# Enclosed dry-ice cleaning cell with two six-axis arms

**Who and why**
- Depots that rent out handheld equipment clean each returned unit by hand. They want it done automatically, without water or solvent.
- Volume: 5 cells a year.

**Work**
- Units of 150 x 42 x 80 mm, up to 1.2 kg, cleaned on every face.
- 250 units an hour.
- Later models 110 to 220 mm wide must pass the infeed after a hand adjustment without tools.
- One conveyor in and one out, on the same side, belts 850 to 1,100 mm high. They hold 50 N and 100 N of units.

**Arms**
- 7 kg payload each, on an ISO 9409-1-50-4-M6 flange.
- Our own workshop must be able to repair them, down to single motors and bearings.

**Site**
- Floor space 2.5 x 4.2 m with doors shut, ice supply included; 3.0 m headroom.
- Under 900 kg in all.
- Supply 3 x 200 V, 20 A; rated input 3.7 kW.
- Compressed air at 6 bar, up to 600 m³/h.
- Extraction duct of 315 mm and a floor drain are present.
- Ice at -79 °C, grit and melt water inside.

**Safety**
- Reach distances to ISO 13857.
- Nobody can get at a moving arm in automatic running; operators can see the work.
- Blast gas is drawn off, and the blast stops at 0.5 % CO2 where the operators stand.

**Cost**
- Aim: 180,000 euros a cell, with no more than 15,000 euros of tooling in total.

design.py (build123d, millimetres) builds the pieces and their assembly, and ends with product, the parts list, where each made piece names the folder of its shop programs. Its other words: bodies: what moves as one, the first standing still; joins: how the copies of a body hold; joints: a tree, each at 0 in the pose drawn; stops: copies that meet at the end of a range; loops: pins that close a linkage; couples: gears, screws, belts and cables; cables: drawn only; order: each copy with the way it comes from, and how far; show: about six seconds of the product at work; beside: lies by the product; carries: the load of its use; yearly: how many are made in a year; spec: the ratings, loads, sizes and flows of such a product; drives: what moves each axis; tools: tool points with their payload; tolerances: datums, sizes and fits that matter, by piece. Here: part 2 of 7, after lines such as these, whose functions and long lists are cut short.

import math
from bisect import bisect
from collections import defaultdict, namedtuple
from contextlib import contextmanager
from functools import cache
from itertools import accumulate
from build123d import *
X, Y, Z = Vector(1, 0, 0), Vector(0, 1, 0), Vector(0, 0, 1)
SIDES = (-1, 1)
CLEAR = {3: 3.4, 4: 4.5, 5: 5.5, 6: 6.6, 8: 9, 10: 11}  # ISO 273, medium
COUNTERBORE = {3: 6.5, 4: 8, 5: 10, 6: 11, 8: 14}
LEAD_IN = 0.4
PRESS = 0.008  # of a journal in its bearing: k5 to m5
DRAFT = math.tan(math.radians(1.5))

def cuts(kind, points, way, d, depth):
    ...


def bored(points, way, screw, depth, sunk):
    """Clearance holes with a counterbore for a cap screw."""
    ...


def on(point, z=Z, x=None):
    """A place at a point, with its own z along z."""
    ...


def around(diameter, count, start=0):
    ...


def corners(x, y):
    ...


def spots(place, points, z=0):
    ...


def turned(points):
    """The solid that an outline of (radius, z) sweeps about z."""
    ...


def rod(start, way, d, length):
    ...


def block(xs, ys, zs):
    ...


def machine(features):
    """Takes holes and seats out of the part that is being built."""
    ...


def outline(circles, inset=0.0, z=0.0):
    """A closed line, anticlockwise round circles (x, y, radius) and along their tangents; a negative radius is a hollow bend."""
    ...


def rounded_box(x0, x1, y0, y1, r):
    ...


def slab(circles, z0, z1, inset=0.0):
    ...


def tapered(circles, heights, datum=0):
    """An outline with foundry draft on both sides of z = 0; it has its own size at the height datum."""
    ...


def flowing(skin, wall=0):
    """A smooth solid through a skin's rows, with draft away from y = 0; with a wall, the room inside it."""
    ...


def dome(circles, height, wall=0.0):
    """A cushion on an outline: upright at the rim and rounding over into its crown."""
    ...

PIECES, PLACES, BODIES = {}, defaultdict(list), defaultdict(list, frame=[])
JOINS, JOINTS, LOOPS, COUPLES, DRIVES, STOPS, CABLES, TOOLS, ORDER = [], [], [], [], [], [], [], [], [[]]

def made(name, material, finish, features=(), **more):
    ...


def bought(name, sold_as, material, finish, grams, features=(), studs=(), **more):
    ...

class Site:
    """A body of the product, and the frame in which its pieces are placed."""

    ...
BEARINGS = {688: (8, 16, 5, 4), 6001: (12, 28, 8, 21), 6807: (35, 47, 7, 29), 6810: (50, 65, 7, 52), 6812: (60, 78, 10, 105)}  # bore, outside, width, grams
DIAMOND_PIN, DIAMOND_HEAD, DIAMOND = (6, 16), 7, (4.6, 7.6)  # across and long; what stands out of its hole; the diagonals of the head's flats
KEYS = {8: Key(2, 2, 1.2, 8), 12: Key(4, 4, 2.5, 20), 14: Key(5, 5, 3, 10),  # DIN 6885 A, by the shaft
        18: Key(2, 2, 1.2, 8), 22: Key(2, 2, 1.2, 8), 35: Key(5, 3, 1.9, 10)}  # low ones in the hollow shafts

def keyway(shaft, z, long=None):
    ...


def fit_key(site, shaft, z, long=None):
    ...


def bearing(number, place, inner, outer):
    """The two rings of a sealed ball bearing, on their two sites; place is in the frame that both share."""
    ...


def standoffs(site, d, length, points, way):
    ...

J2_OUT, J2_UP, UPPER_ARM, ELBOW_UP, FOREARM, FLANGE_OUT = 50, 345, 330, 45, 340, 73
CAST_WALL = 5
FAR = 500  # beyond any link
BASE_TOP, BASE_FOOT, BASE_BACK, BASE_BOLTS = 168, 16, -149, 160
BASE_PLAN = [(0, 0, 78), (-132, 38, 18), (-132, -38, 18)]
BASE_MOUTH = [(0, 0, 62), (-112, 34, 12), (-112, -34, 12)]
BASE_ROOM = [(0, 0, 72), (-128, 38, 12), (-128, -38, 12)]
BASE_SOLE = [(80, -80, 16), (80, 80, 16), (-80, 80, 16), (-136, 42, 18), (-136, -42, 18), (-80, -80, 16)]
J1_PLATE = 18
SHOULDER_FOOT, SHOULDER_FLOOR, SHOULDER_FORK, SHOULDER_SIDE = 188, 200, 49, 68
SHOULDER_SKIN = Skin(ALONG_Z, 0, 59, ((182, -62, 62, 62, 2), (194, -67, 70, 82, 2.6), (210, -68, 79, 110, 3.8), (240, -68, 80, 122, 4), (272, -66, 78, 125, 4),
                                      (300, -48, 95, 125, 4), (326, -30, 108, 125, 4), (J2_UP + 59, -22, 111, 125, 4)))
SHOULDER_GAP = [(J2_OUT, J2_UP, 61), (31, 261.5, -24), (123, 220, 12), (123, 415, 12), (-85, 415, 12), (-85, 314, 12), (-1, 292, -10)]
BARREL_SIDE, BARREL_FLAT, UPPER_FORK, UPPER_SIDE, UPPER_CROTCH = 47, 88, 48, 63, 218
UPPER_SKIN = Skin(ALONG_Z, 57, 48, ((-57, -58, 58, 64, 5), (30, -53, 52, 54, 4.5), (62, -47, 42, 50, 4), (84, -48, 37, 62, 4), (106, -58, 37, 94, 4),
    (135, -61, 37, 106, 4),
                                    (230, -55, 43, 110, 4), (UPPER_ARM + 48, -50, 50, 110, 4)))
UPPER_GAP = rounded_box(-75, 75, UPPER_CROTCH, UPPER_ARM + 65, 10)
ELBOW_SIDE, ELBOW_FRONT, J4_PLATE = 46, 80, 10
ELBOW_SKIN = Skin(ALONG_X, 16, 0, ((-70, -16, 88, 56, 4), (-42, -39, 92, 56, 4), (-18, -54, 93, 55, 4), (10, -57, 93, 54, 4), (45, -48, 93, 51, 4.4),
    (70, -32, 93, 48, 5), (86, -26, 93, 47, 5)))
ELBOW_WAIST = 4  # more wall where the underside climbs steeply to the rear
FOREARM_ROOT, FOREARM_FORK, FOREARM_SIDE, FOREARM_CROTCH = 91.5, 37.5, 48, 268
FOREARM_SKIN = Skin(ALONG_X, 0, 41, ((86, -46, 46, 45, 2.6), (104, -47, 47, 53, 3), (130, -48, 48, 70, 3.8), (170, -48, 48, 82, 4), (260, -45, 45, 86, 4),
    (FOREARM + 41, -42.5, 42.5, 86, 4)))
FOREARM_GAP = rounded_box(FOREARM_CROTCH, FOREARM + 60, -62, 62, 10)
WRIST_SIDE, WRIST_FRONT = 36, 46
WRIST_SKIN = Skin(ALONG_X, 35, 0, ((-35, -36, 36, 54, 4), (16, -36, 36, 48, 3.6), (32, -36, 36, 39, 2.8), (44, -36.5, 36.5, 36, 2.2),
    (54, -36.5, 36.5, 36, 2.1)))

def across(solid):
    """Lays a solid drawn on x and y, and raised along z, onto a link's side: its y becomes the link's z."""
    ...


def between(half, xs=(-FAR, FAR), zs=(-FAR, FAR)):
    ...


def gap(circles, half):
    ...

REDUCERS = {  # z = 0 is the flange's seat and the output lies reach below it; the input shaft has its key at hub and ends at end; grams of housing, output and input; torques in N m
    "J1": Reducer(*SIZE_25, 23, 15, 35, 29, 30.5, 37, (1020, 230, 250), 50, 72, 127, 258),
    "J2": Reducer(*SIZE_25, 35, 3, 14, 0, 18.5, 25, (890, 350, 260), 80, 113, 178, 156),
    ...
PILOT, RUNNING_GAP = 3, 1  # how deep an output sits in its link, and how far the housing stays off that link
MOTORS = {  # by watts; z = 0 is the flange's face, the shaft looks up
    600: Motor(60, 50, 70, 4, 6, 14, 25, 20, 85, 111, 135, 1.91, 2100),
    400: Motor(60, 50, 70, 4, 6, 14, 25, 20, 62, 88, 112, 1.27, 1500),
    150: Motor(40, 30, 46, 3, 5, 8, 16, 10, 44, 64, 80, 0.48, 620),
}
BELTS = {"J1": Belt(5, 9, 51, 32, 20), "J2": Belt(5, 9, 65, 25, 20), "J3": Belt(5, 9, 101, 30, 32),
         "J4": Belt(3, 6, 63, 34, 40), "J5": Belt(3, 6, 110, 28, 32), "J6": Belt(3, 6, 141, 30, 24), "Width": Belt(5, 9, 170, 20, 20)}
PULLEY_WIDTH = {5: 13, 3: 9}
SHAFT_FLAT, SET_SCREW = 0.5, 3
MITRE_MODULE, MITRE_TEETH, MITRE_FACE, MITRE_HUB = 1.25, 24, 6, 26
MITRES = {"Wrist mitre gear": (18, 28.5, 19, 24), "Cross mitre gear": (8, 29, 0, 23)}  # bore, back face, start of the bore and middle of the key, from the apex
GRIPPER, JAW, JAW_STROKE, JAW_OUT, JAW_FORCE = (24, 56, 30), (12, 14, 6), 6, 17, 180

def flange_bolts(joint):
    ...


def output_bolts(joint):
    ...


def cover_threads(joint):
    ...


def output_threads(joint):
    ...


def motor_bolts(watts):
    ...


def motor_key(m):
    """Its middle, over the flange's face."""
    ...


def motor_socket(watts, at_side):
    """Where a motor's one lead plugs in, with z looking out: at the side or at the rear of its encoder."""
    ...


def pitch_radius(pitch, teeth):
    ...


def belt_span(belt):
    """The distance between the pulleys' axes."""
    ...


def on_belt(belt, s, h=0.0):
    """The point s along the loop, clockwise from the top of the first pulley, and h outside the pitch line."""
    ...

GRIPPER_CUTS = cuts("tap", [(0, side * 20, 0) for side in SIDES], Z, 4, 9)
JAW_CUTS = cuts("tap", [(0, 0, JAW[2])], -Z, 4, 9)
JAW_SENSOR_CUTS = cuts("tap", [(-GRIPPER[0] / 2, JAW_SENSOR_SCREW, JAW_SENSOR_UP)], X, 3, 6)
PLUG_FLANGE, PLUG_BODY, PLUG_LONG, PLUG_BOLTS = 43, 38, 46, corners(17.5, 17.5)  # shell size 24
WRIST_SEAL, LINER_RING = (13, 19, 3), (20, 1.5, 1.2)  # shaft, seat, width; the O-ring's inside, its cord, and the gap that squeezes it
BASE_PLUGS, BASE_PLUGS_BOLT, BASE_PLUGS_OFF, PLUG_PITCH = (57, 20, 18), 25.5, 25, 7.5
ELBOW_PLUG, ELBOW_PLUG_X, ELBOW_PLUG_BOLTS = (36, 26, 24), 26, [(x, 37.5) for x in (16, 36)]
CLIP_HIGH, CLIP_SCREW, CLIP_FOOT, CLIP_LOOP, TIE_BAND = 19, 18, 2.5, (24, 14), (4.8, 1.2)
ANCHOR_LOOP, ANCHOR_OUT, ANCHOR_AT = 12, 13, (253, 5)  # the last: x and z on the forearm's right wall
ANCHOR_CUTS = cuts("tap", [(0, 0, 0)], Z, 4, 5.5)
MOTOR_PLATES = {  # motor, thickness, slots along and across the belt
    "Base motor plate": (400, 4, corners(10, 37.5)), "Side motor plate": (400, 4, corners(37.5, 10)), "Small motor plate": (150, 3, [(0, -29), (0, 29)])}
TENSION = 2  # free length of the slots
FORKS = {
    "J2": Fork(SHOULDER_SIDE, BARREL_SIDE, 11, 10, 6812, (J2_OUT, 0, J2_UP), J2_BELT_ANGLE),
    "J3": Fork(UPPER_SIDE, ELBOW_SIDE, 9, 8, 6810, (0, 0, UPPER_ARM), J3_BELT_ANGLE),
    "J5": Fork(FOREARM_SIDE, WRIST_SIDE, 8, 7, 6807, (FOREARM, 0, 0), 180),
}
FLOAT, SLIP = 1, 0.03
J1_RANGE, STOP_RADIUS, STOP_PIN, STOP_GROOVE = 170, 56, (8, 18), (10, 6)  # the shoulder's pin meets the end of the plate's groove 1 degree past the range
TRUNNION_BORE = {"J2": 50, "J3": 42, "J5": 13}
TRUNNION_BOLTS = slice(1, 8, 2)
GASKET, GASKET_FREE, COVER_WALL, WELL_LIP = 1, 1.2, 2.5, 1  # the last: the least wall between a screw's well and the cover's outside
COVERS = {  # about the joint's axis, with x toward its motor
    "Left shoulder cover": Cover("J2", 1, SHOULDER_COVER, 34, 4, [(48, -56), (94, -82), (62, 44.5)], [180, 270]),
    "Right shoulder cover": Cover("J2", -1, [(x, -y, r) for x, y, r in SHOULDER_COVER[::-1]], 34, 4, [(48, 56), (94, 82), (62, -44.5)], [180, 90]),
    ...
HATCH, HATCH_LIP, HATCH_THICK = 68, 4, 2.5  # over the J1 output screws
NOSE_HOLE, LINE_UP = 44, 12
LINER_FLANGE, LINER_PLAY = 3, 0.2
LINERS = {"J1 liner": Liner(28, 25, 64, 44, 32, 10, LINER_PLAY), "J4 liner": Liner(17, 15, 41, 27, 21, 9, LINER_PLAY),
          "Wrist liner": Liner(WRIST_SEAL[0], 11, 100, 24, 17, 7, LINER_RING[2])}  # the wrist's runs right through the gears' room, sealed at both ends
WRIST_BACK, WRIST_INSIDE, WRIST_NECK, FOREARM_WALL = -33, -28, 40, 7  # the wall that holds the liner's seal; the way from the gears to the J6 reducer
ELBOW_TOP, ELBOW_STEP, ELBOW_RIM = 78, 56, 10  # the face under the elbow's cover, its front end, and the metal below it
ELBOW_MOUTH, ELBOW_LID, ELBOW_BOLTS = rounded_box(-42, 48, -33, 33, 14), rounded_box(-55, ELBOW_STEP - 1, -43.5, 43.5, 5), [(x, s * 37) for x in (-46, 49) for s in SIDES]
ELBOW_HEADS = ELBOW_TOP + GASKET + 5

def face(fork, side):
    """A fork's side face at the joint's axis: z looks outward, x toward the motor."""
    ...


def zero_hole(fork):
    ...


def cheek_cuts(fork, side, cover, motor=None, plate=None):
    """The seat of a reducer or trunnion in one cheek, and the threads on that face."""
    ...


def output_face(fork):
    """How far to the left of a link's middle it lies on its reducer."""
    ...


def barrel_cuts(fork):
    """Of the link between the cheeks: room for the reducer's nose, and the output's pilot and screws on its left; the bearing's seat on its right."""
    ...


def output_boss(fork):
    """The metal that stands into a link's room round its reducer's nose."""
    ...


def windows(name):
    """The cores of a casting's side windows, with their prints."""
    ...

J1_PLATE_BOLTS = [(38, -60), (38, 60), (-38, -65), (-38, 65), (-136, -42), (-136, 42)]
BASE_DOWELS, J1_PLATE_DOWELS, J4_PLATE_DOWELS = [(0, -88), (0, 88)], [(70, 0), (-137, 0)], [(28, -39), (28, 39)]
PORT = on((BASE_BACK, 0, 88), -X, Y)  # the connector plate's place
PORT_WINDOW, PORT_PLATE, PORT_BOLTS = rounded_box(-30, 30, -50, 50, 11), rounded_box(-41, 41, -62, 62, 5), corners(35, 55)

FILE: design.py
SOCKET_AT, BOARD_AT, BOARD, BOARD_BOLTS, BOARD_STANDOFF = (0, -30), (0, 14), (56, 60, 1.6), corners(24, 26), 8
BOARD_CELL, BOARD_AXES, BOARD_OUT, BOARD_COMMON = -11, 8, 23, 25  # x of the cell, of the axes' plugs and of the socket's; y of the plug for the common cores
BOARD_PAIRS = (15, 0, -15)  # y of each plug to the socket, which serves two axes
BOARD_ROWS = [y + s * 3 for y in BOARD_PAIRS for s in (1, -1)]
BASE_PLUGS_BOLTS = [(SOCKET_AT[0] + s * BASE_PLUGS_BOLT, SOCKET_AT[1]) for s in SIDES]
J4_SEAT = on((ELBOW_FRONT, 0, ELBOW_UP), -X, -Z)
J4_PLATE_PLAN = rounded_box(-46, 72, -45, 45, 20)  # in the frame of its seat
J4_PLATE_BOLTS = [(-33, -33), (-33, 33), (60, -33), (60, 33)]
J4_MOUTH = [(0, 0, 37), (41, -29, 7), (54, -15, 8), (54, 15, 8), (41, 29, 7)]
J6_SEAT = on((WRIST_FRONT + REDUCERS["J6"].thick, 0, 0), -X, Y)
TOOL_FLANGE, TOOL_BOLTS, ADAPTER = 63, around(50, 4, 45), 10  # rim and bolt circle of ISO 9409-1-50-4-M6, and the tool adapter's thickness
ADAPTER_RIM, ADAPTER_LIP = 68, 2
CENTRING, CENTRING_BOLTS = (31.5, 7), around(47, 4, 90)[:3]  # bore and thickness of the plate over the tool flange's screws; its own screws
TOOL_FLANGE_THICK = FLANGE_OUT - WRIST_FRONT - REDUCERS["J6"].thick - REDUCERS["J6"].reach
WRIST_CAP, CROSS_SHAFT, CROSS_SHAFT_START = (72, 11), 8, 13
FINGER, FINGER_GROOVE = (68, 22, 26, 5, 5), 2  # wide, long, high, foot, blade; the groove over the jaw
PAD, PAD_WIDE = (20, 1.2), 12  # the rubber's height and thickness, and its width; one pad lies at each end of a finger's blade
HARNESS_OUT = {"J2": (37, 243), "J3": (-10, 120)}  # x and z at which the harness leaves a link's right window for that joint
LEAD_SLOT = (6, -2, -17)  # in the tool adapter, for the jaw sensor's lead: wide, from, to; it also drains the wrist's liner
CLIPS_AT = {"J2": 62, "J3": 110}  # from the joint's axis


def harness_clip(fork):
    """Its place on a fork's right face."""
    axis, (x, z) = face(fork, -1).position, HARNESS_OUT[fork]
    way = (Vector(x, axis.Y, z) - axis).normalized()
    return on(axis + way * CLIPS_AT[fork], -Y, Y.cross(way))


def harness_across(fork):
    return -Plane(harness_clip(fork)).x_dir


def clip_thread(fork):
    return cuts("blind tap", spots(harness_clip(fork), [(CLIP_SCREW, 0)]), Y, 4, 9)


def output_end(joint, at, way, wall):
    """Of a link that stands on a reducer's output: pilot, screw holes and the liner's seat."""
    r, liner = REDUCERS[joint], LINERS[f"{joint} liner"]
    return (cuts("seat", [at], way, r.output, PILOT) + cuts("pocket", [at], way, liner.flange, PILOT + LINER_FLANGE)
            + cuts("seat", [at], way, liner.nose, wall + 1)
            + cuts("drill", spots(on(at, way), output_bolts(joint)), way, CLEAR[r.out_screw], wall + 1))


def drive_plate_cuts(joint, thick, plate, bolts, screw, dowels, dowel, deep):
    """In the frame of the reducer's seat; the plate lies below z = 0."""
    r, (watts, _, slots) = REDUCERS[joint], MOTOR_PLATES[plate]
    d = MOTORS[watts].screw
    return (cuts("seat", [(0, 0, 0)], -Z, r.body, thick)
            + cuts("blind tap", spots(Location(), flange_bolts(joint)), -Z, r.screw, 2.25 * r.screw if r.size > 17 else 6)
            + cuts("blind tap", spots(Pos(belt_span(BELTS[joint]), 0), slots), -Z, d, 1.5 * d + 1)
            + bored(spots(Location(), bolts, -thick), Z, screw, thick, screw + 0.5)
            + cuts("blind ream", spots(Location(), dowels), -Z, dowel + 0.02, deep))


def mirrored(points):
    return [(-x, y) for x, y in points]


ROOT_WALL = 11
CUTS = {
    "Arm base": (cuts("drill", spots(Location(), corners(BASE_BOLTS / 2, BASE_BOLTS / 2)), Z, CLEAR[10], BASE_FOOT)
                 + cuts("pocket", spots(Location(), corners(BASE_BOLTS / 2, BASE_BOLTS / 2), BASE_FOOT + 1), -Z, 20, 2)
                 + cuts("ream", spots(Location(), BASE_DOWELS), Z, 6.03, BASE_FOOT) + cuts("blind tap", spots(Location(), J1_PLATE_BOLTS, BASE_TOP), -Z, 6, 13)
                 + cuts("blind ream", spots(Location(), J1_PLATE_DOWELS, BASE_TOP), -Z, 5.98, 9) + cuts("blind tap", spots(PORT, PORT_BOLTS), X, 4, 10)),
    "J1 drive plate": drive_plate_cuts("J1", J1_PLATE, "Base motor plate", mirrored(J1_PLATE_BOLTS), 6, mirrored(J1_PLATE_DOWELS), 6, 8),
    "Shoulder": (output_end("J1", (0, 0, SHOULDER_FOOT), Z, SHOULDER_FLOOR - SHOULDER_FOOT)
                 + cuts("ream", [(STOP_RADIUS, 0, SHOULDER_FOOT)], Z, STOP_PIN[0] - 0.02, SHOULDER_FLOOR - SHOULDER_FOOT)
                 + cheek_cuts("J2", 1, "Left shoulder cover", "J2", "Side motor plate") + cheek_cuts("J2", -1, "Right shoulder cover") + clip_thread("J2")),
    "Upper arm": (barrel_cuts("J2") + cheek_cuts("J3", 1, "Upper arm cover", "J3", "Side motor plate") + cheek_cuts("J3", -1, "Upper arm cover")
                  + clip_thread("J3")),
    "Elbow": (barrel_cuts("J3") + cuts("blind tap", spots(J4_SEAT, J4_PLATE_BOLTS), -X, 5, 10)
              + cuts("blind ream", spots(J4_SEAT, J4_PLATE_DOWELS), -X, 3.98, 6)
              + cuts("blind tap", spots(Location(), ELBOW_BOLTS + ELBOW_PLUG_BOLTS, ELBOW_TOP), -Z, 3, 6.5)),
    "J4 drive plate": drive_plate_cuts("J4", J4_PLATE, "Small motor plate", J4_PLATE_BOLTS, 5, J4_PLATE_DOWELS, 4, 5),
    "Forearm": (output_end("J4", (FOREARM_ROOT, 0, 0), X, ROOT_WALL)
                + cheek_cuts("J5", 1, "Left forearm cover", "J5", "Small motor plate")
                + cheek_cuts("J5", -1, "Right forearm cover", "J6", "Small motor plate")
                + cuts("drill", [(ANCHOR_AT[0], -FOREARM_SIDE, ANCHOR_AT[1])], Y, CLEAR[4], FOREARM_WALL)),
    "Wrist": (barrel_cuts("J5") + cuts("seat", [(WRIST_FRONT, 0, 0)], -X, REDUCERS["J6"].body, REDUCERS["J6"].lid + 0.5)
              + cuts("blind tap", spots(J6_SEAT, flange_bolts("J6"), REDUCERS["J6"].thick), -X, 3, 9)
              + cuts("pocket", [(WRIST_BACK - 4, 0, 0)], X, 24, 4) + cuts("seat", [(WRIST_BACK, 0, 0)], X, *WRIST_SEAL[1:])
              + cuts("drill", [(WRIST_BACK - 4, 0, 0)], X, WRIST_SEAL[0] + 2, 10)),
    "Wrist cap": bored(spots(Location(), flange_bolts("J6"), WRIST_CAP[1]), -Z, 3, WRIST_CAP[1], 3.5),
    "Tool flange": (bored(spots(Location(), output_bolts("J6"), TOOL_FLANGE_THICK), -Z, 3, TOOL_FLANGE_THICK, 3.5)
                    + cuts("tap", spots(Location(), CENTRING_BOLTS, TOOL_FLANGE_THICK), -Z, 4, TOOL_FLANGE_THICK)
                    + cuts("ream", [(25, 0, TOOL_FLANGE_THICK)], -Z, 5.98, TOOL_FLANGE_THICK + PILOT)),
    "Centring plate": (cuts("seat", [(0, 0, CENTRING[1])], -Z, *CENTRING) + cuts("tap", spots(Location(), TOOL_BOLTS, CENTRING[1]), -Z, 6, CENTRING[1])
                       + cuts("ream", [(25, 0, CENTRING[1])], -Z, 6.03, CENTRING[1])
                       + cuts("drill", spots(Location(), CENTRING_BOLTS, CENTRING[1]), -Z, CLEAR[4], CENTRING[1])
                       + cuts("sink", spots(Location(), CENTRING_BOLTS, CENTRING[1]), -Z, 8.96, 0)),
    "Tool adapter": (bored(spots(Location(), TOOL_BOLTS, ADAPTER), -Z, 6, ADAPTER, 6.5) + bored([c.at for c in GRIPPER_CUTS], Z, 4, ADAPTER, 4.5)
                     + cuts("ream", [(25, 0, ADAPTER)], -Z, 6.03, ADAPTER)),
    "Finger": cuts("drill", [(0, 0, FINGER[3])], -Z, CLEAR[4], FINGER[3]) + cuts("sink", [(0, 0, FINGER[3])], -Z, 8.96, 0),
    "Connector plate": cuts("tap", spots(Pos(SOCKET_AT), PLUG_BOLTS, 3) + spots(Pos(BOARD_AT), BOARD_BOLTS, 3) + spots(Location(), BASE_PLUGS_BOLTS, 3), -Z, 3, 3),
    **{name: cuts("tap", spots(Location(), motor_bolts(watts)), Z, MOTORS[watts].screw, thick) for name, (watts, thick, _) in MOTOR_PLATES.items()},
    **{f"{fork} trunnion": cuts("drill", spots(Location(), flange_bolts(fork)[TRUNNION_BOLTS], r.thick), -Z, CLEAR[r.screw], r.thick)
       + cuts("tap", spots(Location(), zero_hole(fork), r.thick), -Z, r.screw + 1, r.thick) + cover_threads(fork)
       for fork, r in REDUCERS.items() if fork in FORKS},
}

# ---------------------------------------------------------------- the arm: castings


def base_skin(top=BASE_TOP, bottom=0):
    """The parting is the top of the foot."""
    return [Solid.make_loft([outline(BASE_PLAN, (z - BASE_TOP) * DRAFT, z) for z in (BASE_FOOT, top)], ruled=True),
            Solid.make_loft([outline(BASE_SOLE, (BASE_FOOT - z) * DRAFT, z) for z in (bottom, BASE_FOOT)], ruled=True)]


def base_room():
    with BuildPart() as room:
        add(Solid.make_loft([outline(BASE_ROOM, inset, z) for inset, z in ((-3, -25), (-4, BASE_FOOT), (-0.8, BASE_TOP - 24))], ruled=True))
        add(Solid.make_loft([outline(BASE_MOUTH, (z - BASE_TOP) * DRAFT, z) for z in (BASE_TOP - 25, BASE_TOP + 25)], ruled=True))
    return room.part


def make_arm_base():
    with BuildPart() as base:
        add(base_skin())
        add(base_room(), mode=Mode.SUBTRACT)
        add([PORT * block((-FAR, FAR), (-FAR, FAR), (0, 20)), PORT * slab(PORT_WINDOW, -14, 1)], mode=Mode.SUBTRACT)
        machine(CUTS["Arm base"])
    return base.part


def hatch_zone(d):
    return rod((0, 0, 262), Z, d, 60)


def hatch_bed(d):
    """What lies within the hatch's thickness of the floor between the cheeks."""
    return across(tapered([(x, y, r + HATCH_THICK) for x, y, r in SHOULDER_GAP], (-SHOULDER_FORK, 0, SHOULDER_FORK), SHOULDER_FORK)) & hatch_zone(d)


def shoulder_room():
    with BuildPart() as room:
        add(flowing(SHOULDER_SKIN, CAST_WALL + 1))
        add(between(SHOULDER_SIDE - 8, zs=(SHOULDER_FLOOR, J2_UP - 40)), mode=Mode.INTERSECT)
        add(across(slab(SHOULDER_GAP, -FAR, FAR, -CAST_WALL - 1)), mode=Mode.SUBTRACT)
        add([hatch_zone(HATCH), hatch_bed(HATCH + 2 * HATCH_LIP), *windows("Shoulder")])
    return room.part


def make_shoulder():
    with BuildPart() as link:
        add(flowing(SHOULDER_SKIN))
        add(between(SHOULDER_SIDE, zs=(SHOULDER_FOOT, FAR)), mode=Mode.INTERSECT)
        add(shoulder_room(), mode=Mode.SUBTRACT)
        add(gap(tuple(SHOULDER_GAP), SHOULDER_FORK), mode=Mode.SUBTRACT)
        machine(CUTS["Shoulder"])
    return link.part


def make_shoulder_hatch():
    with BuildPart() as hatch:
        add(hatch_bed(HATCH + 2 * HATCH_LIP - 1))
        add(gap(tuple(SHOULDER_GAP), SHOULDER_FORK), mode=Mode.SUBTRACT)
    return hatch.part


def barrel_flats(extra=0):
    return [rod(Y * side * (BARREL_SIDE + extra), Y * side, 2 * (BARREL_FLAT - extra), 60) for side in SIDES]


def upper_arm_room():
    with BuildPart() as room:
        add(flowing(UPPER_SKIN, CAST_WALL))
        add(between(UPPER_SIDE - 8, zs=(-FAR, UPPER_CROTCH - CAST_WALL - 1)), mode=Mode.INTERSECT)
        add([rod(Y * side * (BARREL_SIDE - FORKS["J2"].wall), Y * side, 2 * (BARREL_FLAT + CAST_WALL), 60) for side in SIDES], mode=Mode.SUBTRACT)
        add(output_boss("J2"), mode=Mode.SUBTRACT)
        add(windows("Upper arm"))
    return room.part


def make_upper_arm():
    with BuildPart() as link:
        add(flowing(UPPER_SKIN))
        add(between(UPPER_SIDE), mode=Mode.INTERSECT)
        add(upper_arm_room(), mode=Mode.SUBTRACT)
        add([gap(tuple(UPPER_GAP), UPPER_FORK), *barrel_flats()], mode=Mode.SUBTRACT)
        machine(CUTS["Upper arm"])
    return link.part


def elbow_room():
    rear = [(s, low + ELBOW_WAIST, *rest) for s, low, *rest in ELBOW_SKIN.rows[:2]]
    with BuildPart() as room:
        add(flowing(ELBOW_SKIN._replace(rows=(*rear, *ELBOW_SKIN.rows[2:])), CAST_WALL))
        add(between(ELBOW_SIDE - 5.5, xs=(-FAR, ELBOW_FRONT - 15)), mode=Mode.INTERSECT)
        add(between(FAR, (-FAR, ELBOW_STEP + CAST_WALL), (ELBOW_TOP - ELBOW_RIM, FAR)), mode=Mode.SUBTRACT)
        add([rod(Y * (FORKS["J3"].wall - ELBOW_SIDE), -Y, 88, 20), *output_boss("J3")], mode=Mode.SUBTRACT)
        add([J4_SEAT * slab(J4_MOUTH, -24, 20), slab(ELBOW_MOUTH, ELBOW_TOP - ELBOW_RIM - 1, ELBOW_TOP + 22)])
    return room.part


def make_elbow():
    with BuildPart() as link:
        add(flowing(ELBOW_SKIN))
        add(between(ELBOW_SIDE, xs=(-FAR, ELBOW_FRONT)), mode=Mode.INTERSECT)
        add(elbow_room(), mode=Mode.SUBTRACT)
        add(between(FAR, (-FAR, ELBOW_STEP), (ELBOW_TOP, FAR)), mode=Mode.SUBTRACT)
        machine(CUTS["Elbow"])
    return link.part


def forearm_room():
    with BuildPart() as room:
        add(flowing(FOREARM_SKIN, CAST_WALL))
        add(between(FOREARM_SIDE - FOREARM_WALL, xs=(FOREARM_ROOT + ROOT_WALL, FOREARM_CROTCH - CAST_WALL)), mode=Mode.INTERSECT)
        add([*windows("Forearm"), rod((FOREARM_CROTCH - 10, 0, 0), X, NOSE_HOLE, 20)])
    return room.part


def make_forearm():
    with BuildPart() as link:
        add(flowing(FOREARM_SKIN))
        add(between(FOREARM_SIDE, xs=(FOREARM_ROOT, FAR)), mode=Mode.INTERSECT)
        add(forearm_room(), mode=Mode.SUBTRACT)
        add(gap(tuple(FOREARM_GAP), FOREARM_FORK), mode=Mode.SUBTRACT)
        machine(CUTS["Forearm"])
    return link.part


def wrist_room():
    """Round the mitre gears, open to the front, with a flat at the rear behind the liner's seal."""
    right, left, j6 = FORKS["J5"].wall - WRIST_SIDE, output_face("J5") - FORKS["J5"].web, REDUCERS["J6"]
    with BuildPart() as room:
        add([rod(Y * right, Y, 54, left - right), rod((10, 0, 0), X, WRIST_NECK, WRIST_FRONT), rod((WRIST_FRONT - j6.lid + 2, 0, 0), X, j6.body - 5, 39)])
        add(rod((WRIST_INSIDE, 0, 0), X, 20, 10))
    return room.part


def make_wrist():
    with BuildPart() as link:
        add(flowing(WRIST_SKIN))
        add(between(WRIST_SIDE, xs=(-FAR, WRIST_FRONT)), mode=Mode.INTERSECT)
        add(wrist_room(), mode=Mode.SUBTRACT)
        machine(CUTS["Wrist"])
    return link.part


# ---------------------------------------------------------------- the arm: covers


def cover_screws(name):
    """Each screw's place, and the height over the casting's face at which its boss ends."""
    c = COVERS[name]
    r = REDUCERS[c.fork]
    return [(x, y, GASKET) for x, y in c.on_face] + [(*around(r.bolts, 1, a)[0], r.thick) for a in c.on_flange]


def head_level(name):
    """Where the cover screws' heads bear."""
    return 13 if COVERS[name].screw == 4 else 8.6


def well_mouth(name, skin, x, y):
    """Opens a screw's well toward the rim, above the level at which its wall would thin to a feather edge."""
    c, axis = COVERS[name], Vector(x, y)
    r, rim = COUNTERBORE[c.screw] / 2, outline(c.circles).distance_to_with_closest_points(axis)[1]
    out = (rim - axis).normalized()
    lip = next(z for z in range(c.height, 0, -1) if skin.is_inside(axis + out * (r + WELL_LIP) + Z * z))
    return on(axis, out, Z) * slab([(z + r, 0, r - 0.1) for z in (lip, c.height)], 0, 4 * r)


def side_cover(name):
    c = COVERS[name]
    skin = Pos(0, 0, GASKET) * dome(c.circles, c.height)
    with BuildPart() as cover:
        add(Pos(0, 0, GASKET) * dome(c.circles, c.height, COVER_WALL))
        for x, y, seat in cover_screws(name):
            add(rod((x, y, seat if seat > GASKET else 0), Z, COUNTERBORE[c.screw] + 3, c.height), mode=Mode.SUBTRACT)
        r = REDUCERS[c.fork]
        add(rod((0, 0, 0), Z, r.body + 1, r.thick + r.lid + 0.5))
        room = cover.part
    with BuildPart() as cover:
        add(skin)
        add(room, mode=Mode.SUBTRACT)
        machine(cuts("drill", [(x, y, 0) for x, y, _ in cover_screws(name)], Z, CLEAR[c.screw], c.height)
                + cuts("pocket", [(x, y, head_level(name)) for x, y, _ in cover_screws(name)], Z, COUNTERBORE[c.screw], c.height))
        add([well_mouth(name, skin, x, y) for x, y, _ in cover_screws(name)], mode=Mode.SUBTRACT)
    return cover.part


def make_left_shoulder_cover():
    return side_cover("Left shoulder cover")


def make_right_shoulder_cover():
    return side_cover("Right shoulder cover")


def make_upper_arm_cover():
    return side_cover("Upper arm cover")


def make_left_forearm_cover():
    return side_cover("Left forearm cover")


def make_right_forearm_cover():
    return side_cover("Right forearm cover")


def make_elbow_cover():
    """The elbow's own top. Under it the J4 belt is seen and tightened; with the harness unplugged, motor and belt come out"""
    with BuildPart() as room:
        add(flowing(ELBOW_SKIN, COVER_WALL))
        add(slab(ELBOW_LID, ELBOW_TOP, FAR, COVER_WALL), mode=Mode.INTERSECT)
        add([rod((x, y, ELBOW_TOP), Z, COUNTERBORE[3] + 3, 20) for x, y in ELBOW_BOLTS], mode=Mode.SUBTRACT)
    with BuildPart() as cover:
        add(flowing(ELBOW_SKIN))
        add(between(ELBOW_SIDE, (-FAR, ELBOW_STEP - 0.5), (ELBOW_TOP + GASKET, FAR)), mode=Mode.INTERSECT)
        add(room.part, mode=Mode.SUBTRACT)
        machine(cuts("drill", spots(Location(), ELBOW_BOLTS, ELBOW_TOP), Z, CLEAR[3], 20)
                + cuts("pocket", spots(Location(), ELBOW_BOLTS, ELBOW_HEADS), Z, COUNTERBORE[3], 20))
    return cover.part


def flat_gasket(circles, bolts, screw):
    rim = Face(outline(circles))
    with BuildPart() as part:
        with BuildSketch():
            add(Face(outline(circles), [outline(circles, COVER_WALL)]))
            with Locations(*bolts):
                Circle(COUNTERBORE[screw] / 2 + 1.5)
                Circle(CLEAR[screw] / 2, mode=Mode.SUBTRACT)
            add(rim, mode=Mode.INTERSECT)
        extrude(amount=GASKET_FREE)
    return part.part


def gasket(name):
    c = COVERS[name]
    return flat_gasket(c.circles, c.on_face, c.screw)


def make_elbow_gasket():
    return flat_gasket(ELBOW_LID, ELBOW_BOLTS, 3)


def make_shoulder_gasket():
    return gasket("Left shoulder cover")


def make_upper_arm_gasket():
    return gasket("Upper arm cover")


def make_left_forearm_gasket():
    return gasket("Left forearm cover")


def make_right_forearm_gasket():
    return gasket("Right forearm cover")


# ---------------------------------------------------------------- the arm: milled, turned and cut pieces

J1_PLATE_PLAN = [(-x, y, r) for x, y, r in BASE_PLAN[::-1]]


def stop_path(z=0):
    return Edge.make_circle(STOP_RADIUS, Plane.XY.offset(z), start_angle=180 - J1_RANGE, end_angle=180 + J1_RANGE)


def stop_groove():
    """Round J1, on the plate's outer face; its two ends leave a land at the rear."""
    with BuildSketch(Plane.XY.offset(-J1_PLATE)) as groove:
        SlotArc(stop_path(), STOP_GROOVE[0])
    return Solid.extrude(groove.sketch.face(), Z * STOP_GROOVE[1])


def drive_plate(name, plan, thick, grooves=()):
    with BuildPart() as plate:
        add(slab(plan, -thick, 0))
        machine(CUTS[name])
        for groove in grooves:
            add(groove, mode=Mode.SUBTRACT)
    return plate.part


def make_j1_drive_plate():
    return drive_plate("J1 drive plate", J1_PLATE_PLAN, J1_PLATE, [stop_groove()])


def make_j4_drive_plate():
    return drive_plate("J4 drive plate", J4_PLATE_PLAN, J4_PLATE)


def motor_plate(name):
    watts, thick, slots = MOTOR_PLATES[name]
    m = MOTORS[watts]
    with BuildPart() as plate:
        with BuildSketch():
            ears = [(x, y, (CLEAR[m.screw] + TENSION) / 2 + 0.75 * thick) for x, y in slots] + [(x, y, 1.3 * m.screw + 0.3) for x, y in around(m.bolts, 4, 45)]
            add(Face(outline(sorted(ears, key=lambda ear: math.atan2(ear[1], ear[0])))))
            Circle(m.pilot / 2 + 0.15, mode=Mode.SUBTRACT)
            with Locations(*slots):
                SlotCenterToCenter(TENSION, CLEAR[m.screw], mode=Mode.SUBTRACT)
            if name == "Side motor plate":  # its outer slots are open, so that it clears the cover when the belt is tightened
                far, outward = max(slots)[0], (Align.MIN, Align.CENTER)
                with Locations(*[slot for slot in slots if slot[0] == far]):
                    Rectangle(m.frame, CLEAR[m.screw], align=outward, mode=Mode.SUBTRACT)
                with Locations((far + TENSION, 0)):
                    Rectangle(m.frame, m.frame, align=outward, mode=Mode.SUBTRACT)
        extrude(amount=thick)
        machine(CUTS[name])
    return plate.part


def make_base_motor_plate():
    return motor_plate("Base motor plate")


def make_side_motor_plate():
    return motor_plate("Side motor plate")


def make_small_motor_plate():
    return motor_plate("Small motor plate")


def trunnion_outline(fork):
    """(radius, z) outside from the nose to the flange's face, and inside from the nose; z = 0 is the flange's seat."""
    f = FORKS[fork]
    r, (bore, _, width, _) = REDUCERS[fork], BEARINGS[f.bearing]
    shoulder, journal, body, way = f.barrel - f.side, (bore - SLIP) / 2, r.body / 2 - 0.015, TRUNNION_BORE[fork] / 2
    nose = shoulder - width
    outside = [(journal - 0.5, nose), (journal, nose + 0.5), (journal, shoulder + FLOAT), (journal + 1.8, shoulder + FLOAT), (journal + 1.8, shoulder + 2),
               (body - 0.5, shoulder + 2), (body, shoulder + 2.5),
               (body, 0), (r.flange / 2, 0), (r.flange / 2, r.thick)]
    seat, deep = BEARINGS[688][1] - 0.012, BEARINGS[688][2]
    if fork == "J5":
        return outside, [(seat / 2 + 0.3, nose), (seat / 2, nose + 0.3), (seat / 2, nose + deep), (way + 0.5, nose + deep), (way + 0.5, r.thick - deep),
                         (seat / 2, r.thick - deep), (seat / 2, r.thick - 0.3), (seat / 2 + 0.3, r.thick)]
    return outside, [(way + 1.5, nose), (way, nose + 1.5), (way, r.thick - 4), (way + 4, r.thick)]


def trunnion(fork):
    outside, inside = trunnion_outline(fork)
    with BuildPart() as part:
        add(turned(outside + inside[::-1]))
        machine(CUTS[f"{fork} trunnion"])
    return part.part


def make_j2_trunnion():
    return trunnion("J2")


def make_j3_trunnion():
    return trunnion("J3")


def make_j5_trunnion():
    return trunnion("J5")


def liner_outline(name):
    n = LINERS[name]
    rim, nose, thick = (n.flange - 2 * LINER_PLAY) / 2, (n.nose - LINER_PLAY) / 2, LINER_FLANGE - n.play
    return ([(n.tube / 2 - 0.3, -n.length), (n.tube / 2, 0.8 - n.length), (n.tube / 2, 0), (rim, 0), (rim, thick), (nose, thick), (nose, n.nose_high - 0.5), (nose - 0.5, n.nose_high)],
            [(n.bore / 2, -n.length), (n.bore / 2, n.nose_high - 1), (n.bore / 2 + 1, n.nose_high)])


def turned_piece(outlines, features=()):
    outside, inside = outlines
    with BuildPart() as part:
        add(turned(outside + inside[::-1]))
        machine(features)
    return part.part


def make_j1_liner():
    return turned_piece(liner_outline("J1 liner"))


def make_j4_liner():
    return turned_piece(liner_outline("J4 liner"))


def make_wrist_liner():
    return turned_piece(liner_outline("Wrist liner"))


LINER_SEAT = LINERS["Wrist liner"].flange / 2, LINERS["Wrist liner"].nose / 2
TURNED = {  # outside and inside as (radius, z), rising
    "Wrist cap": ([(WRIST_CAP[0] / 2, 0), (WRIST_CAP[0] / 2, WRIST_CAP[1] - 0.5), (WRIST_CAP[0] / 2 - 0.5, WRIST_CAP[1])],
                  [(REDUCERS["J6"].body / 2 + 0.1, 0), (REDUCERS["J6"].body / 2 + 0.1, WRIST_CAP[1])]),
    "Tool flange": ([(TOOL_FLANGE / 2 - 0.4, -PILOT), (TOOL_FLANGE / 2, 0.4 - PILOT), (TOOL_FLANGE / 2, TOOL_FLANGE_THICK - 0.4),
                     (TOOL_FLANGE / 2 - 0.4, TOOL_FLANGE_THICK)],
                    [(REDUCERS["J6"].output / 2 + LEAD_IN, -PILOT), (REDUCERS["J6"].output / 2, LEAD_IN - PILOT), (REDUCERS["J6"].output / 2, 0),
                     (LINER_SEAT[0], 0), (LINER_SEAT[0], LINER_FLANGE),
                     (LINER_SEAT[1], LINER_FLANGE), (LINER_SEAT[1], TOOL_FLANGE_THICK - 0.4), (LINER_SEAT[1] + 0.4, TOOL_FLANGE_THICK)]),
    "Tool adapter": ([(ADAPTER_RIM / 2 - 0.4, -ADAPTER_LIP), (ADAPTER_RIM / 2, 0.4 - ADAPTER_LIP), (ADAPTER_RIM / 2, ADAPTER - 0.4),
                      (ADAPTER_RIM / 2 - 0.4, ADAPTER)],
                     [(TOOL_FLANGE / 2 + 0.42, -ADAPTER_LIP), (TOOL_FLANGE / 2 + 0.02, 0.4 - ADAPTER_LIP), (TOOL_FLANGE / 2 + 0.02, 0), (5, 0), (5, ADAPTER)]),
}
CROSS_SHAFT_END, CROSS_SHAFT_KEYS = FOREARM_SIDE + REDUCERS["J5"].end, (MITRES["Cross mitre gear"][3], FOREARM_SIDE + REDUCERS["J5"].hub)
CROSS_COLLAR = (10, MITRES["Cross mitre gear"][1] + BEARINGS[688][2], FOREARM_SIDE - 0.3)  # across, from, to: it stops on the inner bearing, which sets the mesh


def plain(d, z0, z1, edge=0.5):
    return [(d / 2 - edge, z0), (d / 2, z0 + edge), (d / 2, z1 - edge), (d / 2 - edge, z1)]


def solid(outside):
    return outside, [(0, outside[0][1]), (0, outside[-1][1])]


def cross_shaft_outline(stock=0):
    """stock: what is left for grinding, on the diameter."""
    ends, (d, low, high) = plain(CROSS_SHAFT + PRESS + stock, CROSS_SHAFT_START, CROSS_SHAFT_END, 0.5 + stock / 2), CROSS_COLLAR
    return solid(ends[:2] + [(ends[1][0], low), (d / 2, low), (d / 2, high), (ends[1][0], high)] + ends[2:])


def make_wrist_cap():
    return turned_piece(TURNED["Wrist cap"], CUTS["Wrist cap"])


def make_tool_flange():
    return turned_piece(TURNED["Tool flange"], CUTS["Tool flange"])


def make_centring_plate():
    return turned_piece(solid(plain(TOOL_FLANGE, 0, CENTRING[1], 0.4)), CUTS["Centring plate"])


def make_tool_adapter():
    wide, start, end = LEAD_SLOT
    with BuildPart() as adapter:
        add(turned_piece(TURNED["Tool adapter"], CUTS["Tool adapter"]))
        add(slab([(end, 0, wide / 2), (start, 0, wide / 2)], 0, ADAPTER), mode=Mode.SUBTRACT)
    return adapter.part


def make_cross_shaft():
    with BuildPart() as shaft:
        add(turned_piece(cross_shaft_outline()))
        add([keyway(CROSS_SHAFT, z) for z in CROSS_SHAFT_KEYS], mode=Mode.SUBTRACT)
    return shaft.part


FINGER_BACK = JAW[1] / 2 - FINGER[1]
FINGER_FACE, FINGER_SEAT = FINGER_BACK + FINGER[4], JAW[0] + 0.2  # the countersunk screw centres the finger


def make_finger():
    """z = 0 lies on the jaw, whose sides its groove takes between them."""
    wide, _, high, foot, _ = FINGER
    with BuildPart() as finger:
        add([block((-wide / 2, wide / 2), (FINGER_BACK, JAW[1] / 2), (-FINGER_GROOVE, foot)), block((-wide / 2, wide / 2), (FINGER_BACK, FINGER_FACE), (0, high))])
        add(block((-FINGER_SEAT / 2, FINGER_SEAT / 2), (FINGER_BACK, JAW[1] / 2), (-FINGER_GROOVE, 0)), mode=Mode.SUBTRACT)
        machine(CUTS["Finger"])
    return finger.part


def make_finger_pad():
    with BuildPart() as pad:
        with BuildSketch():
            RectangleRounded(PAD_WIDE, PAD[0], 2)
        extrude(amount=PAD[1])
    return pad.part


def make_connector_plate():
    with BuildPart() as plate:
        with BuildSketch():
            add(Face(outline(PORT_PLATE)))
            with Locations(*PORT_BOLTS):
                Circle(CLEAR[4] / 2, mode=Mode.SUBTRACT)
            with Locations(SOCKET_AT):
                Circle(PLUG_BODY / 2 + 0.25, mode=Mode.SUBTRACT)
        extrude(amount=3)
        machine(CUTS["Connector plate"])
    return plate.part

def make_encoder_board():
    """Takes the six leads' encoder and brake cores by plugs, joins their common ones, and holds the encoders' 3.6 V backup cell."""
    with BuildPart() as board:
        with BuildSketch():
            Rectangle(*BOARD[:2])
            with Locations(*BOARD_BOLTS):
                Circle(1.6, mode=Mode.SUBTRACT)
            with Locations((BOARD_CELL + 6, 23.25), (BOARD_CELL - 6, -23.25)):  # for the cell holder
                Circle(1.3, mode=Mode.SUBTRACT)
        extrude(amount=BOARD[2])
    return board.part


WHITE, ALUMINIUM = "#f0f0ee paint", "aluminium 6061-T6"
for name in ("Arm base", "Shoulder", "Upper arm", "Elbow", "Forearm", "Wrist"):
    made(name, "aluminium A356", WHITE, CUTS[name])
for name in ("J1 drive plate", "J4 drive plate"):
    made(name, ALUMINIUM, WHITE, CUTS[name])
for name in (*COVERS, "Elbow cover", "Shoulder hatch"):
    made(name, "PA12", WHITE)
for name in ("Shoulder gasket", "Upper arm gasket", "Elbow gasket", "Left forearm gasket", "Right forearm gasket"):
    made(name, "rubber NBR", "grey rubber")
for name in (*MOTOR_PLATES, "Connector plate"):
    made(name, "mild steel S235", "zinc steel", CUTS[name])
for name in ("J2 trunnion", "J3 trunnion", "J5 trunnion", "Tool adapter", "Finger"):
    made(name, ALUMINIUM, "aluminium", CUTS[name])
for name in LINERS:
    made(name, "acetal (POM)", "white plastic")
made("Finger pad", "rubber NBR", "black rubber")
made("Wrist cap", ALUMINIUM, "dark grey anodised aluminium")
made("Tool flange", "stainless steel 303", "stainless steel", CUTS["Tool flange"])
made("Centring plate", "stainless steel 303", "stainless steel", CUTS["Centring plate"])
made("Cross shaft", "stainless steel 303", "stainless steel")
made("Encoder board", "FR4", "green plastic")
for name, r in REDUCERS.items():
    sold_as = (f"strain wave reducer, size {r.size}, {r.reach + r.thick + r.lid:g} long, with crossed roller output bearing, input bearings and seals, {r.ratio} to 1, "
               f"{r.lasting} N m lasting, {r.peak} N m peak, {r.tilt} N m tilting, keyed {f'hollow shaft, bore {r.bore}' if r.bore else 'shaft'}")
    if name == "J3":  # its input runs too fast for grease, and its axis always lies level, as an oil bath needs
        sold_as += ", filled with gear oil VG 68, input up to 10000 rpm"
    bought(f"{name} reducer housing", sold_as, "alloy steel", "grey steel", r.grams[0], cover_threads(name))
    bought(f"{name} reducer output", sold_as, "bearing steel", "bright steel", r.grams[1], output_threads(name))
    bought(f"{name} reducer input", sold_as, "alloy steel", "bright steel", r.grams[2])
for watts, m in MOTORS.items():
    sold_as = f"AC servo motor 200 V {watts} W, {m.torque} N m, 6500 rpm, flange {m.frame}, with 24 V brake and absolute encoder"
    for part, material, finish, share in (("stator", "steel", "black paint", 0.55), ("rotor", "steel", "bright steel", 0.2),
        ("brake", "steel", "grey steel", 0.2), ("encoder", "PA6-GF30", "red plastic", 0.05)):
        bought(f"Motor {watts} W {part}", sold_as, material, finish, share * m.grams)
PIECES["Motor 400 W side encoder"] = PIECES["Motor 400 W encoder"]
for name, (bore, _, _, screw_at) in MITRES.items():
    bought(name, f"mitre gear, module {MITRE_MODULE}, {MITRE_TEETH} teeth, hardened, bore {bore} with keyway, run in lithium EP grease NLGI 1", "hardened steel", "blackened steel",
           35 if bore > 8 else 55, cuts("tap", [(MITRE_HUB / 2, 0, screw_at)], -X, SET_SCREW, (MITRE_HUB - bore) / 2))
GRIPPER_SOLD_AS = f"sealed parallel gripper with double-acting air cylinder, oval piston 18 x 40 with magnet, {JAW_FORCE} N at 6 bar, stroke {JAW_STROKE} mm"
bought("Gripper body", GRIPPER_SOLD_AS, "aluminium", "dark grey anodised aluminium", 190, GRIPPER_CUTS + JAW_SENSOR_CUTS)
bought("Gripper jaw", GRIPPER_SOLD_AS, "hardened steel", "bright steel", 14, JAW_CUTS)
bought("Arm socket", "circular connector with keyed plug and cable clamp, shell 24, 250 V, crimp contacts: 19 of 13 A and 26 of 5 A, and two air lines", "aluminium",
       "dark grey paint", 190)
bought("Harness clip", "screw-down saddle with cable tie 4.8 x 120, nylon, 220 N", "PA6", "white plastic", 3)
bought("Harness anchor", "steel tie mount with M4 thread, with cable tie 4.8 x 120", "steel", "zinc steel", 3, ANCHOR_CUTS)
bought("Line grommet", f"multi-cable sealing grommet for a {NOSE_HOLE} mm hole and three lines of 3 to 3.2 mm, IP67", "rubber NBR", "black rubber", 6, flexible=True)
bought("Wrist seal", "radial shaft seal {} x {} x {}".format(*WRIST_SEAL), "rubber NBR", "black rubber", 0.6, flexible=True)
bought("Liner ring", "O-ring {} x {}".format(*LINER_RING), "rubber NBR", "black rubber", 0.15, flexible=True)
bought("Jaw sensor", "magnetic position sensor for grippers, 24 V, IP67, two taught outputs: open, and shut on the work", "PA6", "black plastic", 4)
bought("Base plugs", "modular connector frame with earth bar: six keyed 4-pole plugs 250 V 13 A, a 4-pole sensor plug and two push-in air unions", "PA6",
       "grey plastic", 45)
bought("Elbow plug", "in-line modular connector with cable clamps and strap: 8 contacts 250 V 5 A, 20 signal contacts and two air lines", "PA6", "black plastic", 40)
PIECES.update({f"Dowel {size}": {"bought": f"ISO2338 {size}"} for size in ("4x10", "6x16", "6x20", "8x18")})
bought("Diamond pin", "diamond locating dowel pin {} m6 x {}, round shank, hardened and ground".format(*DIAMOND_PIN), "hardened steel", "bright steel", 3)


# ---------------------------------------------------------------- the arm: assembly
# The screws inside the arm are of class 12.9 and go in with thread-locker, the set screws too; sole, drive plates and connector plate lie on liquid gasket.


def set_screw(site, place, shaft):
    """Through a hub, along the place's x: on a keyed shaft it only keeps the hub from sliding, and on another it bears on a flat."""
    return site.at(place).screws(SET_SCREW, 3, [(shaft / 2 - SHAFT_FLAT * (shaft not in KEYS) + 3, 0, 0)], X, "Set")


def pulley(site, place, pitch, teeth, bore, flanges=2):
    name, r = f"Pulley {pitch}M {teeth}T bore {bore}" + " open" * (flanges < 2), pitch_radius(pitch, teeth)
    sold_as = f"timing pulley HTD {pitch}M, {teeth} teeth, {'one flange' if flanges < 2 else 'flanged'}, bore {bore}, {'keyway and ' * (bore in KEYS)}set screw"
    bought(name, sold_as, "aluminium", "aluminium", round(0.0085 * (r * r - bore * bore / 4) * PULLEY_WIDTH[pitch]),
           cuts("tap", [(r - 0.56 * pitch, 0, 0)], -X, SET_SCREW, r - 0.56 * pitch - bore / 2))
    copy = site.at(place).put(name, travel=25)
    set_screw(site, place, bore)
    return copy


def groove_turns(name):
    """How far each of a belt's pulleys is turned, so that a groove that looks away from the other pulley meets a tooth."""
    belt = BELTS[name]
    teeth = [on_belt(belt, (k + 0.5) * belt.pitch) for k in range(belt.teeth)]
    first, second = min(teeth, key=lambda p: p.X), max(teeth, key=lambda p: p.X) - X * belt_span(belt)
    return [Rot(0, 0, math.degrees(math.atan2(p.Y, p.X))) for p in (first, second)]


def endless(belt):
    ORDER[-1].append({"put": [belt], "in_place": "wound"})  # it is slid on from the side while slack, and its wheels are then drawn apart


def fit_reducer(link, label, seat, turn, driven, driven_body):
    """Places a reducer's three parts; gives their copies, and the site of its input shaft."""
    joint, wave = label[-2:], link.at(seat).joint(f"{label} input")
    parts = (link.copy(f"{joint} reducer housing", seat), Site(link.frame * driven, driven_body).copy(f"{joint} reducer output"),
             wave.copy(f"{joint} reducer input", turn))
    COUPLES.append({"follows": wave.body, "drive": label, "ratio": -REDUCERS[joint].ratio, "between": [parts[2], parts[1]], "unit": True})
    return parts, wave


def flange_screws(site, joint, pick=slice(None)):
    r = REDUCERS[joint]
    site.screws(r.screw, {25: 16, 20: 14, 17: 10}[r.size], spots(Location(), flange_bolts(joint)[pick], r.thick))


def fit_motor(site, label, watts, plate, driven, standoff=0, socket=0):
    """Motor, plate, pulleys and belt of one axis. site: at the driven shaft, with x toward the motor; driven: that shaft's own site."""
    belt = label[-2:]
    b, m, (_, thick, slots), r = BELTS[belt], MOTORS[watts], MOTOR_PLATES[plate], REDUCERS["J5" if belt == "J6" else belt]  # the cross shaft is like J5's input
    span, level, (first, second) = belt_span(b), r.hub, groove_turns(belt)
    fit_key(driven.at(first), r.shaft, level)
    wheel = pulley(driven, Pos(0, 0, level) * first, b.pitch, b.first, r.shaft, 1)
    if standoff:
        standoffs(site, m.screw, standoff, spots(Pos(span, 0), slots), Z)
    flip = Pos(0, 0, standoff + thick) * Rot(180, 0, 0) if standoff else Location()
    seat = site.at(Pos(span, 0) * flip)
    rotor = seat.joint(f"{label} motor", axis=-Z if standoff else Z)
    turn, at_side = second.inverse() if standoff else second, bool(standoff) or m.frame <= 40
    with seat.bench(-Z if standoff else Z, 50 if standoff else m.length + 20):
        seat.put(plate)
        parts = [seat.copy(f"Motor {watts} W stator"), rotor.copy(f"Motor {watts} W rotor", turn), seat.copy(f"Motor {watts} W brake"),
                 seat.copy(f"Motor {watts} W {'side ' * (at_side and m.frame > 40)}encoder", Rot(0, 0, socket))]
        seat.step(parts, -Z, 40)
        seat.screws(m.screw, m.flange + thick, spots(Location(), motor_bolts(watts), -m.flange), -Z)
        fit_key(rotor.at(turn), m.shaft, motor_key(m), m.key)
        pinion = pulley(rotor, Pos(0, 0, standoff + thick - level if standoff else level) * turn, b.pitch, b.second, m.shaft)
    bought(f"{belt} belt", f"timing belt HTD {b.pitch}M, {b.width} wide, endless, {b.pitch * b.teeth} long", "rubber", "black rubber",
           round(0.0007 * b.pitch**2 * b.teeth * b.width), flexible=True)
    loop = site.copy(f"{belt} belt", Pos(0, 0, level))
    endless(loop)
    site.screws(m.screw, 3 * m.screw if m.screw > 3 else 10, spots(Pos(span, 0), slots, standoff + thick))  # while a spring balance draws the motor back
    COUPLES.append({"follows": rotor.body, "drive": driven.body, "between": [pinion, wheel], "belt": loop})
    SOCKETS[label] = seat.at(Rot(0, 0, socket) * motor_socket(watts, at_side))
    return parts[:2]


def fit_fork(link, label, inner, inner_name):
    """A link goes between the cheeks; the reducer comes from the left, bearing and trunnion from the right."""
    fork = label[-2:]
    f, r, left, right = FORKS[fork], REDUCERS[fork], link.at(face(fork, 1)), link.at(face(fork, -1))
    output = link.frame.inverse() * inner.frame * on(Y * f.side, Y)
    parts, wave = fit_reducer(link, label, face(fork, 1), groove_turns(fork)[0], output, inner.body)
    left.step(parts, Z, 60)
    flange_screws(left, fork)
    inner.screws(r.out_screw, 4 * r.out_screw, spots(on(Y * (output_face(fork) - f.web), Y), output_bolts(fork)), -Y)
    rings = bearing(f.bearing, Pos(0, 0, f.barrel - f.side - BEARINGS[f.bearing][2]), right, Site(right.frame, inner.body))
    right.step(rings, Z, 50)
    JOINS.append([rings[1], inner_name, "press"])
    return wave, right, rings[0]


def fasten_trunnion(right, fork, trunnion, inner_ring):
    r = REDUCERS[fork]
    JOINS.append([inner_ring, trunnion, "glue"])  # medium retaining compound, so that a puller parts them
    flange_screws(right, fork, TRUNNION_BOLTS)
    right.screws(r.screw + 1, 5, spots(Location(), zero_hole(fork), r.thick), head="Set")  # closes the zeroing hole


def fit_trunnion(link, right, fork, inner_ring):
    fasten_trunnion(right, fork, right.put(f"{fork} trunnion", travel=50), inner_ring)
    clip = link.at(harness_clip(fork))
    clip.put("Harness clip")
    clip.screws(4, 10, [(CLIP_SCREW, 0, CLIP_FOOT)])


def dowels(site, size, points, way, into):
    JOINS.extend([pin, into, "press"] for pin in site.put_all(f"Dowel {size}", [on(p, way) for p in points], way, 25))


def locating_pins(site, points, level, into):
    """In a face at that level. The round pin places the piece and the diamond pin only clocks it, so that their distance may scatter."""
    first, second = spots(Location(), points, level + DIAMOND_HEAD - DIAMOND_PIN[1])
    dowels(site, "{}x{}".format(*DIAMOND_PIN), [first], Z, into)
    JOINS.append([site.put("Diamond pin", on(second, Z, second - first), Z, 25), into, "press"])


def fit_cover(link, cover, seal, side):
    c = COVERS[cover]
    site = link.at(face(c.fork, side))
    site.put(seal, Pos(0, 0, GASKET_FREE) * Rot(180, 0, 0) if cover == "Right shoulder cover" else Location(), travel=40)
    site.put(cover, travel=50)
    for seat in sorted({seat for _, _, seat in cover_screws(cover)}):
        length = {(4, True): 20, (4, False): 12, (3, True): 14, (3, False): 8}[c.screw, seat == GASKET]
        site.screws(c.screw, length, [(x, y, head_level(cover)) for x, y, s in cover_screws(cover) if s == seat])


def drive(label, by, speed, watts, **more):
    r, belt = REDUCERS[label[-2:]], BELTS[label[-2:]]
    overall = r.ratio * belt.first / belt.second
    DRIVES.append({"joint": label, "by": by, "rated": min(r.lasting, int(0.7 * overall * MOTORS[watts].torque)), "peak": r.peak, "speed": speed,
                   "brake": True, **more})


SOCKETS = {}
